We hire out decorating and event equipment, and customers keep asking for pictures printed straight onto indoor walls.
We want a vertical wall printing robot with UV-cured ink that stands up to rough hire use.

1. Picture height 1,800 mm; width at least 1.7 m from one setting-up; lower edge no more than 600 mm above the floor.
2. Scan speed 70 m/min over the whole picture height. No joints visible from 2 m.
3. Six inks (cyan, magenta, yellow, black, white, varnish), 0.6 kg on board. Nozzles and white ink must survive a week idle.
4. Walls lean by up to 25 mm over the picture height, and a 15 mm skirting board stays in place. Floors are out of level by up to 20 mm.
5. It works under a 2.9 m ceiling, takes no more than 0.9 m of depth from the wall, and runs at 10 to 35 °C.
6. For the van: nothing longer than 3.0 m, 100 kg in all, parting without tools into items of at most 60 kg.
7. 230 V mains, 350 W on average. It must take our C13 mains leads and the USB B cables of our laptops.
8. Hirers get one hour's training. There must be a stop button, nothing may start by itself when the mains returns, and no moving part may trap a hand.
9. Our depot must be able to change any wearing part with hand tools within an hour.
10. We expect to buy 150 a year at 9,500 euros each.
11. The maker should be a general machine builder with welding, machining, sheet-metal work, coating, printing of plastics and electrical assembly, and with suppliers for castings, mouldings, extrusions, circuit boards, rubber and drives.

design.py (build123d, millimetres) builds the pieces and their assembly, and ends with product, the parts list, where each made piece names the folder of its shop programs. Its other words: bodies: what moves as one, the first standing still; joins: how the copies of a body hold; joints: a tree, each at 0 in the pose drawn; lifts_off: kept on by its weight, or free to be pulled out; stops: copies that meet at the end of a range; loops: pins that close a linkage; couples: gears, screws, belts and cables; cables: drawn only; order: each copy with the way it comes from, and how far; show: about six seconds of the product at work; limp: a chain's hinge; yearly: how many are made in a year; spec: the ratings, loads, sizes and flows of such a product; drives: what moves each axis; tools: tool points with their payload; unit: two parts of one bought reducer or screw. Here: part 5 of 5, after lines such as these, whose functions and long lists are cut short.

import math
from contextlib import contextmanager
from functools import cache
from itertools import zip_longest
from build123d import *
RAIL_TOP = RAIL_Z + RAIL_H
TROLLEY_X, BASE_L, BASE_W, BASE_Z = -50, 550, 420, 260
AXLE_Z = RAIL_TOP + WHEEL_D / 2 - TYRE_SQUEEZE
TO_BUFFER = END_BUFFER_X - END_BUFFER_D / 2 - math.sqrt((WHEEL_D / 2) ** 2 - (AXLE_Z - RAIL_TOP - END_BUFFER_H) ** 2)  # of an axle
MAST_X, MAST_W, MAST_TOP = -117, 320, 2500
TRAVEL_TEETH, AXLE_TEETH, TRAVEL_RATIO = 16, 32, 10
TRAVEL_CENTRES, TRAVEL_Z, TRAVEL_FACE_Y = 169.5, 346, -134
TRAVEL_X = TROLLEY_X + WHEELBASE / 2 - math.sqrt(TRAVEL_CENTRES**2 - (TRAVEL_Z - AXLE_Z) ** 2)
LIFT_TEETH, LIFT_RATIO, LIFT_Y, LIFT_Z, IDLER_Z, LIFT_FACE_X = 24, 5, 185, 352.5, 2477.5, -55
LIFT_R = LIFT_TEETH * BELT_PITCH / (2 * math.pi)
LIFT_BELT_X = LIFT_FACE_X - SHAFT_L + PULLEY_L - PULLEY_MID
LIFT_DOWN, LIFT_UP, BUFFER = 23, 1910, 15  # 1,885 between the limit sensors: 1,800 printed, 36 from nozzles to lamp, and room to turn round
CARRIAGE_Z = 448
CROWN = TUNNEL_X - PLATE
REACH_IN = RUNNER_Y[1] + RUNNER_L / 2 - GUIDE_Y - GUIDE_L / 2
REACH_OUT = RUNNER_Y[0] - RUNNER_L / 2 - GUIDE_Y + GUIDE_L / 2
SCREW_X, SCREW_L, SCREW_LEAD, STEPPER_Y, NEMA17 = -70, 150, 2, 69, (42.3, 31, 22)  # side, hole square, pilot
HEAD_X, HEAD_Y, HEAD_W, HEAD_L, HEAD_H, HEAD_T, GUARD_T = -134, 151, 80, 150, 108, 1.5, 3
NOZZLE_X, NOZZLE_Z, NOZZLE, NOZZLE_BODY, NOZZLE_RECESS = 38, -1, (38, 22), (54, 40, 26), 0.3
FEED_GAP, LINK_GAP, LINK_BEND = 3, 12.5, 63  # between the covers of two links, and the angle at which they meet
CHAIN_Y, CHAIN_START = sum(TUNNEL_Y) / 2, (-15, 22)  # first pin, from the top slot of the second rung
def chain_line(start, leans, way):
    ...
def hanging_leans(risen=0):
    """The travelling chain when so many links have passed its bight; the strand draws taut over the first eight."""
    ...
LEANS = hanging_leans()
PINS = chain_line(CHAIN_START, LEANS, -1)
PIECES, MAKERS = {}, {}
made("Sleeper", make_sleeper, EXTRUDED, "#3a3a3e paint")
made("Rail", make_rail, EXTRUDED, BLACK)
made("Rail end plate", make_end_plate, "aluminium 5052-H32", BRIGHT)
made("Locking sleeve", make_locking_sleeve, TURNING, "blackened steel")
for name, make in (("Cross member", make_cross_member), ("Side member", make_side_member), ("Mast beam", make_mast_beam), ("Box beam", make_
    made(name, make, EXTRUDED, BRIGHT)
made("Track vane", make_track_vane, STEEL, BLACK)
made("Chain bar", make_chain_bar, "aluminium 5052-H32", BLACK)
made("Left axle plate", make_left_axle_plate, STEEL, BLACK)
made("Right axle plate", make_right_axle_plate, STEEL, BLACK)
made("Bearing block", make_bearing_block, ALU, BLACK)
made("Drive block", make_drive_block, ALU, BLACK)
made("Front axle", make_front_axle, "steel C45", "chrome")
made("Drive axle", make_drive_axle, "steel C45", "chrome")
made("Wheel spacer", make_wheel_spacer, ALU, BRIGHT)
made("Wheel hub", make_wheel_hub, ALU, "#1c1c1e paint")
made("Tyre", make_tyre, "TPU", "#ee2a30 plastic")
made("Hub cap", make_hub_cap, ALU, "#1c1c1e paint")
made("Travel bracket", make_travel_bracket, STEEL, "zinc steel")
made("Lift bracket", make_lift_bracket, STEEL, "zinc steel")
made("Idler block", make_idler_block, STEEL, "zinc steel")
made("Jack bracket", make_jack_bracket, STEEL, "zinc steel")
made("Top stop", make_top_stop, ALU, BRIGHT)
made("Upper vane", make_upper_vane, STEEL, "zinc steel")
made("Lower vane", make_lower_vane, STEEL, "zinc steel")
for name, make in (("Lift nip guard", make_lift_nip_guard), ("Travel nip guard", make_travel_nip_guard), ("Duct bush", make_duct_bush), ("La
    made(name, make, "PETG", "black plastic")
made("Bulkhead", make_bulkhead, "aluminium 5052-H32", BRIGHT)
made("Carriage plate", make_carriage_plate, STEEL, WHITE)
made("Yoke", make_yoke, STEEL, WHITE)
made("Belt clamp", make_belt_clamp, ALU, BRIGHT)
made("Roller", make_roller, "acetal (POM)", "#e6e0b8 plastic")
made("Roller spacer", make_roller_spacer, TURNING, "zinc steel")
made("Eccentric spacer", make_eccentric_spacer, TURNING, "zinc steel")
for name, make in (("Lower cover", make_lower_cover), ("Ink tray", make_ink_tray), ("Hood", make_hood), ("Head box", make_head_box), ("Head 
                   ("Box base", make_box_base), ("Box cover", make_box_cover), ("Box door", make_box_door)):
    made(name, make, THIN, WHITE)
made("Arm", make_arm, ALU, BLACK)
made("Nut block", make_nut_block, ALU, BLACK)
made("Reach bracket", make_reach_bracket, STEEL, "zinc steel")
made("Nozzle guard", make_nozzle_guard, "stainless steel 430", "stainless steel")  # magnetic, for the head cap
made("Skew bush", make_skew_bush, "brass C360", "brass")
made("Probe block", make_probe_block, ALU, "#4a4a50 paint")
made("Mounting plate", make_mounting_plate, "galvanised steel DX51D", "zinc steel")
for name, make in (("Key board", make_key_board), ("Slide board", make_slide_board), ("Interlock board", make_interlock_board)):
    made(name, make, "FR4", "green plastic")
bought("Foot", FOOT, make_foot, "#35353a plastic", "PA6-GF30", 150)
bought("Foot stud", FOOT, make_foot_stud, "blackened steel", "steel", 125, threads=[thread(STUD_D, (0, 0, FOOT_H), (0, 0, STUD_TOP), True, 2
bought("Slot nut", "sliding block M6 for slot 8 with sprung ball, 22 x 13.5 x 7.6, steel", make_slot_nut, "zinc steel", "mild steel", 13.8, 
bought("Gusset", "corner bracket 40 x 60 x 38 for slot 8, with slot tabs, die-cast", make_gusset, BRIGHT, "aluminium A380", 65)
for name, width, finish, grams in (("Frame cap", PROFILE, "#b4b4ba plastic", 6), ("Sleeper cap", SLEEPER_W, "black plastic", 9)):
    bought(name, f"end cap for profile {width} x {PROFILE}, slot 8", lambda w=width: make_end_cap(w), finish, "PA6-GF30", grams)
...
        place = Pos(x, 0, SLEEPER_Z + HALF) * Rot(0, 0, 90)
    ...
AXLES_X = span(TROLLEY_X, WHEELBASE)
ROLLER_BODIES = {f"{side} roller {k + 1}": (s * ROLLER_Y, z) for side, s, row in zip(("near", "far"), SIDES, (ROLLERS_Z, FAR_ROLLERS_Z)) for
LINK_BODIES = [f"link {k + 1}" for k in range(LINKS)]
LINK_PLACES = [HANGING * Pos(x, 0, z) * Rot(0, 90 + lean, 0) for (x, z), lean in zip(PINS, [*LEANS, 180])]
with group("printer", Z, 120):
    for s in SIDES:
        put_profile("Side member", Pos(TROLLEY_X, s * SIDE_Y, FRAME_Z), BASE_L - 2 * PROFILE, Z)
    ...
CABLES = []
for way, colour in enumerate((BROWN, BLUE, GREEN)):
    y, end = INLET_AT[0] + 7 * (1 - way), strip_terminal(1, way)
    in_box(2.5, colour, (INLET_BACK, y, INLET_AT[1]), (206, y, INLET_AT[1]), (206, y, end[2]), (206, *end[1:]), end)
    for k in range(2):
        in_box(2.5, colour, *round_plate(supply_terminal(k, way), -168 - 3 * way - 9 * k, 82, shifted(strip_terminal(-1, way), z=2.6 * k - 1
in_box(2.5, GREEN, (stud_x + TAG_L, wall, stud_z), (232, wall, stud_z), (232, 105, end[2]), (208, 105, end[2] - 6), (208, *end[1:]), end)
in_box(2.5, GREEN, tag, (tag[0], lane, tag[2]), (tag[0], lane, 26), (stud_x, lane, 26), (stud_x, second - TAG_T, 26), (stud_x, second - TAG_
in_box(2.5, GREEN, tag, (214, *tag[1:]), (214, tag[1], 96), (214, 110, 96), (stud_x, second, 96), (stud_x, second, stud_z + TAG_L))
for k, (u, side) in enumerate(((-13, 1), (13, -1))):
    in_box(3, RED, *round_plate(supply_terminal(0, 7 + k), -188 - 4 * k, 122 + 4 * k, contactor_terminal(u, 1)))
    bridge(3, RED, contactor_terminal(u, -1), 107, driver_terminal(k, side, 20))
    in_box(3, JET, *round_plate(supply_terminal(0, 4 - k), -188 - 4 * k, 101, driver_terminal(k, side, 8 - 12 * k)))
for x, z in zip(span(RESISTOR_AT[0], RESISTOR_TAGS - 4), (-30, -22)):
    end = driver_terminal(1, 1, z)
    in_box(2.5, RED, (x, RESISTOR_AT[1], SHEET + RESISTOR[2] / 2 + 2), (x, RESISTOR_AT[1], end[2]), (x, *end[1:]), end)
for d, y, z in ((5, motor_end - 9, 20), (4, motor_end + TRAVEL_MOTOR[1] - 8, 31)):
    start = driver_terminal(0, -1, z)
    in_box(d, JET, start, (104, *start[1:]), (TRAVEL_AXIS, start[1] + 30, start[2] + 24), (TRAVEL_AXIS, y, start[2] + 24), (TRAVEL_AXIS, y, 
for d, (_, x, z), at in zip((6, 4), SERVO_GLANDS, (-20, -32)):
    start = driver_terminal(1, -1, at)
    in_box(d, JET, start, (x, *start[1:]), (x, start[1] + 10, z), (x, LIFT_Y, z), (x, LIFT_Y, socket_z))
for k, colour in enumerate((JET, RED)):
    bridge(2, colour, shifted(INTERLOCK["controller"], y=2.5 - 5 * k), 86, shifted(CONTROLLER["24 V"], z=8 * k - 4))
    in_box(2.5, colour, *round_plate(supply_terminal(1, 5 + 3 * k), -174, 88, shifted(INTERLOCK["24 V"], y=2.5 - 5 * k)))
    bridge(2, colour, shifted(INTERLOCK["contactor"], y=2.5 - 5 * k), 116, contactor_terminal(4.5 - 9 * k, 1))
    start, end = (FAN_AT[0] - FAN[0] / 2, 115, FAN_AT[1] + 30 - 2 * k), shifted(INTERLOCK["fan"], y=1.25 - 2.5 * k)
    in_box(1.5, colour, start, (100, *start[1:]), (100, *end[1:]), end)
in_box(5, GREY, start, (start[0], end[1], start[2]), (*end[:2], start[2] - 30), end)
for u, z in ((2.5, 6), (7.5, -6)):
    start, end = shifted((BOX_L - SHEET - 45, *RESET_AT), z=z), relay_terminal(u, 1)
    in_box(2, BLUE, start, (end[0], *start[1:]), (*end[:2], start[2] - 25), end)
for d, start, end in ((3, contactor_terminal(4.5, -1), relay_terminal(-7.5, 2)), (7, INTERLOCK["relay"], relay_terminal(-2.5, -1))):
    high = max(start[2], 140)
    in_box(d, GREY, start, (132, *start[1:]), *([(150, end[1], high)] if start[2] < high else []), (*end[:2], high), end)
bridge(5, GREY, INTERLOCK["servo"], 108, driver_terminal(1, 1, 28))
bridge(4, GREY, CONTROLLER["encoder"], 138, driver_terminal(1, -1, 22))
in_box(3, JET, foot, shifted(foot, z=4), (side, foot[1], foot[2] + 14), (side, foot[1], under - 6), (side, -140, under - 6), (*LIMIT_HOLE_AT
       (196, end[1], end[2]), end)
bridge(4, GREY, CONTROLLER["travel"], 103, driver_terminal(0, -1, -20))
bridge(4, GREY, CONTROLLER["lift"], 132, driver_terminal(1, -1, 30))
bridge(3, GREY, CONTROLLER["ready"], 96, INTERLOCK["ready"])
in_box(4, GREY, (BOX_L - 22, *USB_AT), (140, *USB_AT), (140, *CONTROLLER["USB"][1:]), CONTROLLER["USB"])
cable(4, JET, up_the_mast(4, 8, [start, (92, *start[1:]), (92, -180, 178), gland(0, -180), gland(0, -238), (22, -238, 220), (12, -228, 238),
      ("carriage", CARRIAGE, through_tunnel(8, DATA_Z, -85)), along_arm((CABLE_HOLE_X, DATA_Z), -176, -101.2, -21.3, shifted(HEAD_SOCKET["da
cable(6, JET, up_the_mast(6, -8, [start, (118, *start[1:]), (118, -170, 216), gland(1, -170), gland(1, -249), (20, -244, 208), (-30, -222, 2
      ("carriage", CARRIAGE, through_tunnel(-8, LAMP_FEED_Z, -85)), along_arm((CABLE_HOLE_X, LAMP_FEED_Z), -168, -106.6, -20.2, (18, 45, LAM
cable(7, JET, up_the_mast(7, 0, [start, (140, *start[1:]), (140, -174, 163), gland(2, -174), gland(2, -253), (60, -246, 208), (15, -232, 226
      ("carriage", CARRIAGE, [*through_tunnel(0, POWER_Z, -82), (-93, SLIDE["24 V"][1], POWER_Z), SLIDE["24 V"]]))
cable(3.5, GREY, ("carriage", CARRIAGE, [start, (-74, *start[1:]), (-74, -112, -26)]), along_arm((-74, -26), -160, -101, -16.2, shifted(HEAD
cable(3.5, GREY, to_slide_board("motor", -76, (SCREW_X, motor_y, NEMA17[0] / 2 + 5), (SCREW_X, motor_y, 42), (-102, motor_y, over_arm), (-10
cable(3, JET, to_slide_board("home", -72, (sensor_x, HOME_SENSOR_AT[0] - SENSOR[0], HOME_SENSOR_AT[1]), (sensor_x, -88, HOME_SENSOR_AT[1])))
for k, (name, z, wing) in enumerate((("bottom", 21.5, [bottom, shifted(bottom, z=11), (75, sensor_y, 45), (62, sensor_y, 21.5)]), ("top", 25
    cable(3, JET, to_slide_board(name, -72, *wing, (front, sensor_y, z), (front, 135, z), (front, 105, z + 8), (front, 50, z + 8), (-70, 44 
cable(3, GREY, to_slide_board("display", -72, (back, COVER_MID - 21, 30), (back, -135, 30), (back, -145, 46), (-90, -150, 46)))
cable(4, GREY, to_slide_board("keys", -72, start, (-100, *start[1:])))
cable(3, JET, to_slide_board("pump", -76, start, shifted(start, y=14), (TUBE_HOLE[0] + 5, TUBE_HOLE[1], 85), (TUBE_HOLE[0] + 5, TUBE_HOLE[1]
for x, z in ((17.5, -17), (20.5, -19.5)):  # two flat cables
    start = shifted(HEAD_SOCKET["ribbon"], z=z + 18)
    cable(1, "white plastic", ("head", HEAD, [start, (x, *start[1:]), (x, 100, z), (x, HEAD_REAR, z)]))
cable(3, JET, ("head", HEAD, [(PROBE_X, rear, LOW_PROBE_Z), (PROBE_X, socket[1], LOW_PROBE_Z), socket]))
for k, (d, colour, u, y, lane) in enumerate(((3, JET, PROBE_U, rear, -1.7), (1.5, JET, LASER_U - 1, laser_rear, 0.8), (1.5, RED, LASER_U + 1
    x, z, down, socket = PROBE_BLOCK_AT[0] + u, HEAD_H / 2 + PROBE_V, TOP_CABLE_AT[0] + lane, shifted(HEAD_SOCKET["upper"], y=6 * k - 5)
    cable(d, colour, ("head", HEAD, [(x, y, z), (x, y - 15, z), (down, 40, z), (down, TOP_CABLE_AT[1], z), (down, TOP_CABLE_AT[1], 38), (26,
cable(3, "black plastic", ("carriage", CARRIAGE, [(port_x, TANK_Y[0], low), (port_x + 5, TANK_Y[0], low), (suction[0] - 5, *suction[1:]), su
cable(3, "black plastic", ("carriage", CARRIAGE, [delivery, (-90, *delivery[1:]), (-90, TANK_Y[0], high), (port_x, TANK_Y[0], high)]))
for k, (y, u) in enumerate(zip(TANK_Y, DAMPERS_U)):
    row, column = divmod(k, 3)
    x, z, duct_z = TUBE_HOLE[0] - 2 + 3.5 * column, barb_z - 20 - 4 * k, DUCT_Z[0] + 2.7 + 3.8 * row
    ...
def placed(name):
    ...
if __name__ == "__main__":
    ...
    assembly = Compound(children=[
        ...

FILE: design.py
        *placed("Button screw M4x8"),  # Button screw M4x8
        *placed("Cover screw M4x8"),  # Cover screw M4x8
        *placed("Box door"),  # Box door
        *placed("Mains inlet"),  # Mains inlet
        *placed("Reset button"),  # Reset button
        *placed("Reset contact"),  # Reset contact
        *placed("USB socket"),  # USB socket
        *placed("USB socket nut"),  # USB socket nut
        *placed("Head cap"),  # Head cap
        *placed("Cap magnet"),  # Cap magnet
        *placed("Cap seal"),  # Cap seal
        *placed("Post"),  # Post
        *placed("Rung"),  # Rung
        *placed("Chain bar"),  # Chain bar
        *placed("Button screw M6x20"),  # Button screw M6x20
        *placed("Carriage plate"),  # Carriage plate
        *placed("Yoke"),  # Yoke
        *placed("Plate grommet"),  # Plate grommet
        *placed("Eccentric spacer"),  # Eccentric spacer
        *placed("Shim"),  # Shim
        *placed("Roller"),  # Roller
        *placed("Small bearing inner ring"),  # Small bearing inner ring
        *placed("Small bearing outer ring"),  # Small bearing outer ring
        *placed("Washer M8"),  # Washer M8
        *placed("Button screw M8x65"),  # Button screw M8x65
        *placed("Lock nut M8"),  # Lock nut M8
        *placed("Roller spacer"),  # Roller spacer
        *placed("Board post"),  # Board post
        *placed("Slide board"),  # Slide board
        *placed("Button screw M3x5"),  # Button screw M3x5
        *placed("Button screw M3x10"),  # Button screw M3x10
        *placed("Arm"),  # Arm
        *placed("Arm pin"),  # Arm pin
        *placed("Guide rail"),  # Guide rail
        *placed("Guide runner"),  # Guide runner
        *placed("Reach buffer"),  # Reach buffer
        *placed("Home post"),  # Home post
        *placed("Nut block"),  # Nut block
        *placed("Lead nut"),  # Lead nut
        *placed("Cap screw M3x10"),  # Cap screw M3x10
        *placed("Sunk screw M4x12"),  # Sunk screw M4x12
        *placed("Reach bracket"),  # Reach bracket
        *placed("Reach motor"),  # Reach motor
        *placed("Lead screw"),  # Lead screw
        *placed("Motor washer"),  # Motor washer
        *placed("Head box"),  # Head box
        *placed("Sheet grommet"),  # Sheet grommet
        *placed("Blind standoff M3x8"),  # Blind standoff M3x8
        *placed("Bulkhead"),  # Bulkhead
        *placed("Cover screw M3x6"),  # Cover screw M3x6
        *placed("Duct bush"),  # Duct bush
        *placed("Head board"),  # Head board
        *placed("Cap screw M4x16"),  # Cap screw M4x16
        *placed("Probe block"),  # Probe block
        *placed("Probe"),  # Probe
        *placed("Cross laser"),  # Cross laser
        *placed("Set screw M4x10"),  # Set screw M4x10
        *placed("Print head"),  # Print head
        *placed("Damper"),  # Damper
        *placed("Skew bush"),  # Skew bush
        *placed("UV lamp"),  # UV lamp
        *placed("Nozzle guard"),  # Nozzle guard
        *placed("Sunk screw M3x6"),  # Sunk screw M3x6
        *placed("Head lid"),  # Head lid
        *placed("Lamp duct"),  # Lamp duct
        *placed("Insert M3"),  # Insert M3
        *placed("Jack bracket"),  # Jack bracket
        *placed("Idler block"),  # Idler block
        *placed("Top stop"),  # Top stop
        *placed("Lift buffer"),  # Lift buffer
        *placed("Upper vane"),  # Upper vane
        *placed("Button screw M8x40"),  # Button screw M8x40
        *placed("Idler spacer"),  # Idler spacer
        *placed("Idler"),  # Idler
        *placed("Idler bearing inner ring"),  # Idler bearing inner ring
        *placed("Idler bearing outer ring"),  # Idler bearing outer ring
        *placed("Nut M6"),  # Nut M6
        *placed("Jack screw"),  # Jack screw
        *placed("Lift belt"),  # Lift belt
        *placed("Belt clamp"),  # Belt clamp
        *placed("Feed chain"),  # Feed chain
        *placed("Chain anchor"),  # Chain anchor
        *placed("Button screw M6x25"),  # Button screw M6x25
        *placed("Chain link"),  # Chain link
        *placed("Chain end"),  # Chain end
        *placed("Lower cover"),  # Lower cover
        *placed("Blind standoff M3x10"),  # Blind standoff M3x10
        *placed("Blind standoff M3x12"),  # Blind standoff M3x12
        *placed("Display"),  # Display
        *placed("Key board"),  # Key board
        *placed("Key"),  # Key
        *placed("Ink tray"),  # Ink tray
        *placed("Standoff M3x15"),  # Standoff M3x15
        *placed("White ink tank"),  # White ink tank
        *placed("Ink tank"),  # Ink tank
        *placed("Nut M5"),  # Nut M5
        *placed("Ink pump"),  # Ink pump
        *placed("Hood"),  # Hood
    ])

TRAVEL_RANGE = [round(-TO_BUFFER - AXLES_X[0]), round(TO_BUFFER - AXLES_X[1])]


def hinge(name, on_body, at, axis):
    return {"name": name, "type": "hinge", "on": on_body, "moves": name, "at": list(at), "axis": numbers(axis)}


def bends(leans):
    return [b - a for a, b in zip([90, *leans], leans)]


def stroke(first, last, seconds):
    way, moves = 1 if last > first else -1, []
    for risen in range(first + way, last + way, way):
        leans = hanging_leans(risen)
        angles = {name: round(now - drawn, 1) for name, now, drawn in zip(LINK_BODIES[:-2], bends(leans), bends(LEANS))}
        moves.append({"move": {"lift": round(chain_line(CHAIN_START, leans, -1)[-1][1] - PINS[-1][1]), **angles}, "seconds": round(seconds / abs(last - first), 2), "steady": True})
    return moves


product = {
    "name": "Vertical UV wall printer",
    "yearly": 150,
    "pieces": {name: facts for name, facts in PIECES.items() if name in PLACES},
    "bodies": BODIES,
    "joins": JOINS,
    "joints": [
        {"name": "travel", "type": "slide", "on": "track", "moves": "trolley", "at": [TROLLEY_X, 0, RAIL_TOP], "axis": [1, 0, 0], "range": TRAVEL_RANGE, "lifts_off": True},
        {"name": "lift", "type": "slide", "on": "trolley", "moves": "carriage", "at": [MAST_X, 0, CARRIAGE_Z], "axis": [0, 0, 1], "range": [-LIFT_DOWN, LIFT_UP]},
        {"name": "reach", "type": "slide", "on": "carriage", "moves": "head", "at": [MAST_X + CROWN, CHAIN_Y, CARRIAGE_Z], "axis": [0, 1, 0], "range": [round(REACH_IN, 2), round(REACH_OUT, 2)]},
        hinge("front axle", "trolley", (AXLES_X[0], 0, AXLE_Z), Y),
        hinge("drive axle", "trolley", (AXLES_X[1], 0, AXLE_Z), Y),
        *[hinge(name, "trolley", (TRAVEL_X, TRAVEL_FACE_Y, TRAVEL_Z), Y) for name in ("travel pulley", "travel rotor")],
        *[hinge(name, "trolley", (LIFT_FACE_X, LIFT_Y, LIFT_Z), X) for name in ("lift pulley", "lift rotor")],
        hinge("idler", "trolley", (LIFT_BELT_X, LIFT_Y, IDLER_Z), X),
        *[hinge(name, "carriage", (MAST_X, y, CARRIAGE_Z + z), X) for name, (y, z) in ROLLER_BODIES.items()],
        hinge("lead screw", "carriage", (MAST_X + SCREW_X, STEPPER_Y, CARRIAGE_Z), Y),
        *[{**hinge(name, before, numbers(place.position), Y), "range": [0 if before == "trolley" else round(-LINK_BEND - bend, 1), round(LINK_BEND - bend, 1)], "limp": True}
          for name, before, place, bend in zip(LINK_BODIES, ["trolley", *LINK_BODIES], LINK_PLACES, bends(LEANS))],
    ],
    "stops": [
        {"joint": "travel", "at": TRAVEL_RANGE[0], "between": ["Tyre-2", "End buffer-3"]},
        {"joint": "travel", "at": TRAVEL_RANGE[1], "between": ["Tyre-4", "End buffer-4"]},
        {"joint": "lift", "at": -LIFT_DOWN, "between": ["Carriage plate-1", "Lower buffer-1"]},
        {"joint": "lift", "at": LIFT_UP, "between": ["Carriage plate-1", "Lift buffer-1"]},
        {"joint": "reach", "at": round(REACH_IN, 2), "between": ["Guide runner-2", "Reach buffer-2"]},
        {"joint": "reach", "at": round(REACH_OUT, 2), "between": ["Guide runner-1", "Reach buffer-1"]},
    ],
    "couples": [
        {"follows": "front axle", "drive": "travel", "between": ["Tyre-1", "Rail-1"], "friction": True},
        {"follows": "drive axle", "drive": "travel", "between": ["Tyre-3", "Rail-1"], "friction": True},
        {"follows": "travel pulley", "drive": "drive axle", "between": ["Travel pulley-1", "Axle pulley-1"], "belt": "Travel belt-1"},
        {"follows": "travel rotor", "drive": "travel pulley", "ratio": TRAVEL_RATIO, "between": ["Travel gearbox input-1", "Travel gearbox output-1"], "unit": True},
        {"follows": "lift pulley", "drive": "lift", "between": ["Lift pulley-1", "Belt clamp-1"], "belt": "Lift belt-1", "ratio": math.degrees(1 / LIFT_R)},
        {"follows": "idler", "drive": "lift pulley", "between": ["Idler-1", "Lift pulley-1"], "belt": "Lift belt-1"},
        {"follows": "lift rotor", "drive": "lift pulley", "ratio": LIFT_RATIO, "between": ["Lift gearbox input-1", "Lift gearbox output-1"], "unit": True},
        # The rollers are drawn with 0.05 of play, which the eccentric spacers take up into a preload
        *[{"follows": name, "drive": "lift", "between": [f"Roller-{k + 1}", f"Post-{1 + (y > 0)}"], "friction": True} for k, (name, (y, _)) in enumerate(ROLLER_BODIES.items())],
        {"follows": "lead screw", "drive": "reach", "ratio": -360 / SCREW_LEAD, "between": ["Lead screw-1", "Lead nut-1"], "unit": True},
    ],
    "loops": [{"between": [LINK_BODIES[-1], "carriage"], "at": numbers(LINK_PLACES[-1].position), "axis": [0, 1, 0]}],
    "drives": [
        {"joint": "travel", "by": ["Travel motor-1", "Travel motor shaft-1"], "rated": 120, "peak": 145, "speed": 100},  # the driven tyres slip at 145 N; motor and gearing give 600
        {"joint": "lift", "by": ["Lift motor-1", "Lift motor shaft-1"], "rated": 300, "peak": 600, "speed": 1167, "brake": True},
        {"joint": "reach", "by": ["Reach motor-1", "Lead screw-1"], "rated": 100, "peak": 200, "speed": 20},
    ],
    "tools": [{"on": "Print head-1", "at": numbers((HEAD * Pos(NOZZLE_X, HEAD_L, NOZZLE_Z)).position), "payload_kg": 0.6}],
    # 230 V, 6.3 A: inlet with switch and fuse, terminal block, both supplies; earth to the supplies and to the stud on the box, and from there to door and cover.
    # 48 V, 12.5 A, drive supply: through two poles of the contactor to the servo driver (lift motor 10 A, 30 A peak from its capacitors; encoder)
    #     and the stepper driver (travel motor 4.2 A; encoder). Each takes step and direction from the print controller, which times the drops by
    #     the servo driver's encoder output. The servo driver's chopper puts the 200 J of each downward stroke into the brake resistor.
    # 24 V, 8.8 A, logic supply, through the four fuses of the interlock board: 1 A for print controller, fan and safety relay (0.6 A); 2.5 A for the
    #     carriage (1.5 A); 5 A for the UV lamp (3.3 A); 2.5 A for contactor coil, servo enable, lift brake and reach motor (1.7 A).
    # Stop button: each of its contacts is one channel of the safety relay, whose two outputs carry the last two of those branches. It closes only when the
    #     reset button is pressed and the contactor's mirror contact shows it open, so nothing starts on releasing the stop or on the return of the mains.
    # UV lamp: a MOSFET on the interlock board, behind the safety relay, lights it only while the print controller drives the lamp line, in a printing stroke.
    # Lift brake: released by the servo driver, through a MOSFET on the interlock board and the motor's cable. A two-way suppressor diode
    #     lies across its coil, so that it closes at once when the MOSFET or the safety relay opens.
    # Limits, all normally closed: the two lift sensors are wired through the five-core carriage cable to the servo driver's limit inputs; the travel
    #     sensor, which meets a vane at each end of the track, to the print controller.
    # Slide board, 24 V and 5 V 1 A: reach motor 1.2 A on its A4988, home sensor, display and keys; sensors and ink pump have resetting fuses. It sees the
    #     stop circuit open and drops its move. Its link to the head board carries 24 V and the probes' distances.
    # Head board, 24 V and 42 V: print head and its heater by the ribbon, two probes, cross laser; data cable to the print controller, USB to the computer.
    "cables": CABLES,
    "order": STEPS[0],
    # The lamp follows the nozzles on the way down, so the carriage rises empty, prints and cures one swath downward, and then the trolley steps on.
    "show": [
        {"move": {"travel": -500, "reach": 105}, "seconds": 1.4},
        *stroke(0, 21, 1.8),
        *stroke(21, 0, 1.8),
        {"move": {"travel": -466}, "seconds": 0.4},
        {"move": {"travel": 0, "reach": 0}, "seconds": 1.4},
    ],
    "spec": {"size": [2720, 740, 2500], "grams": 75000, "volts": 230, "watts": 350},
}
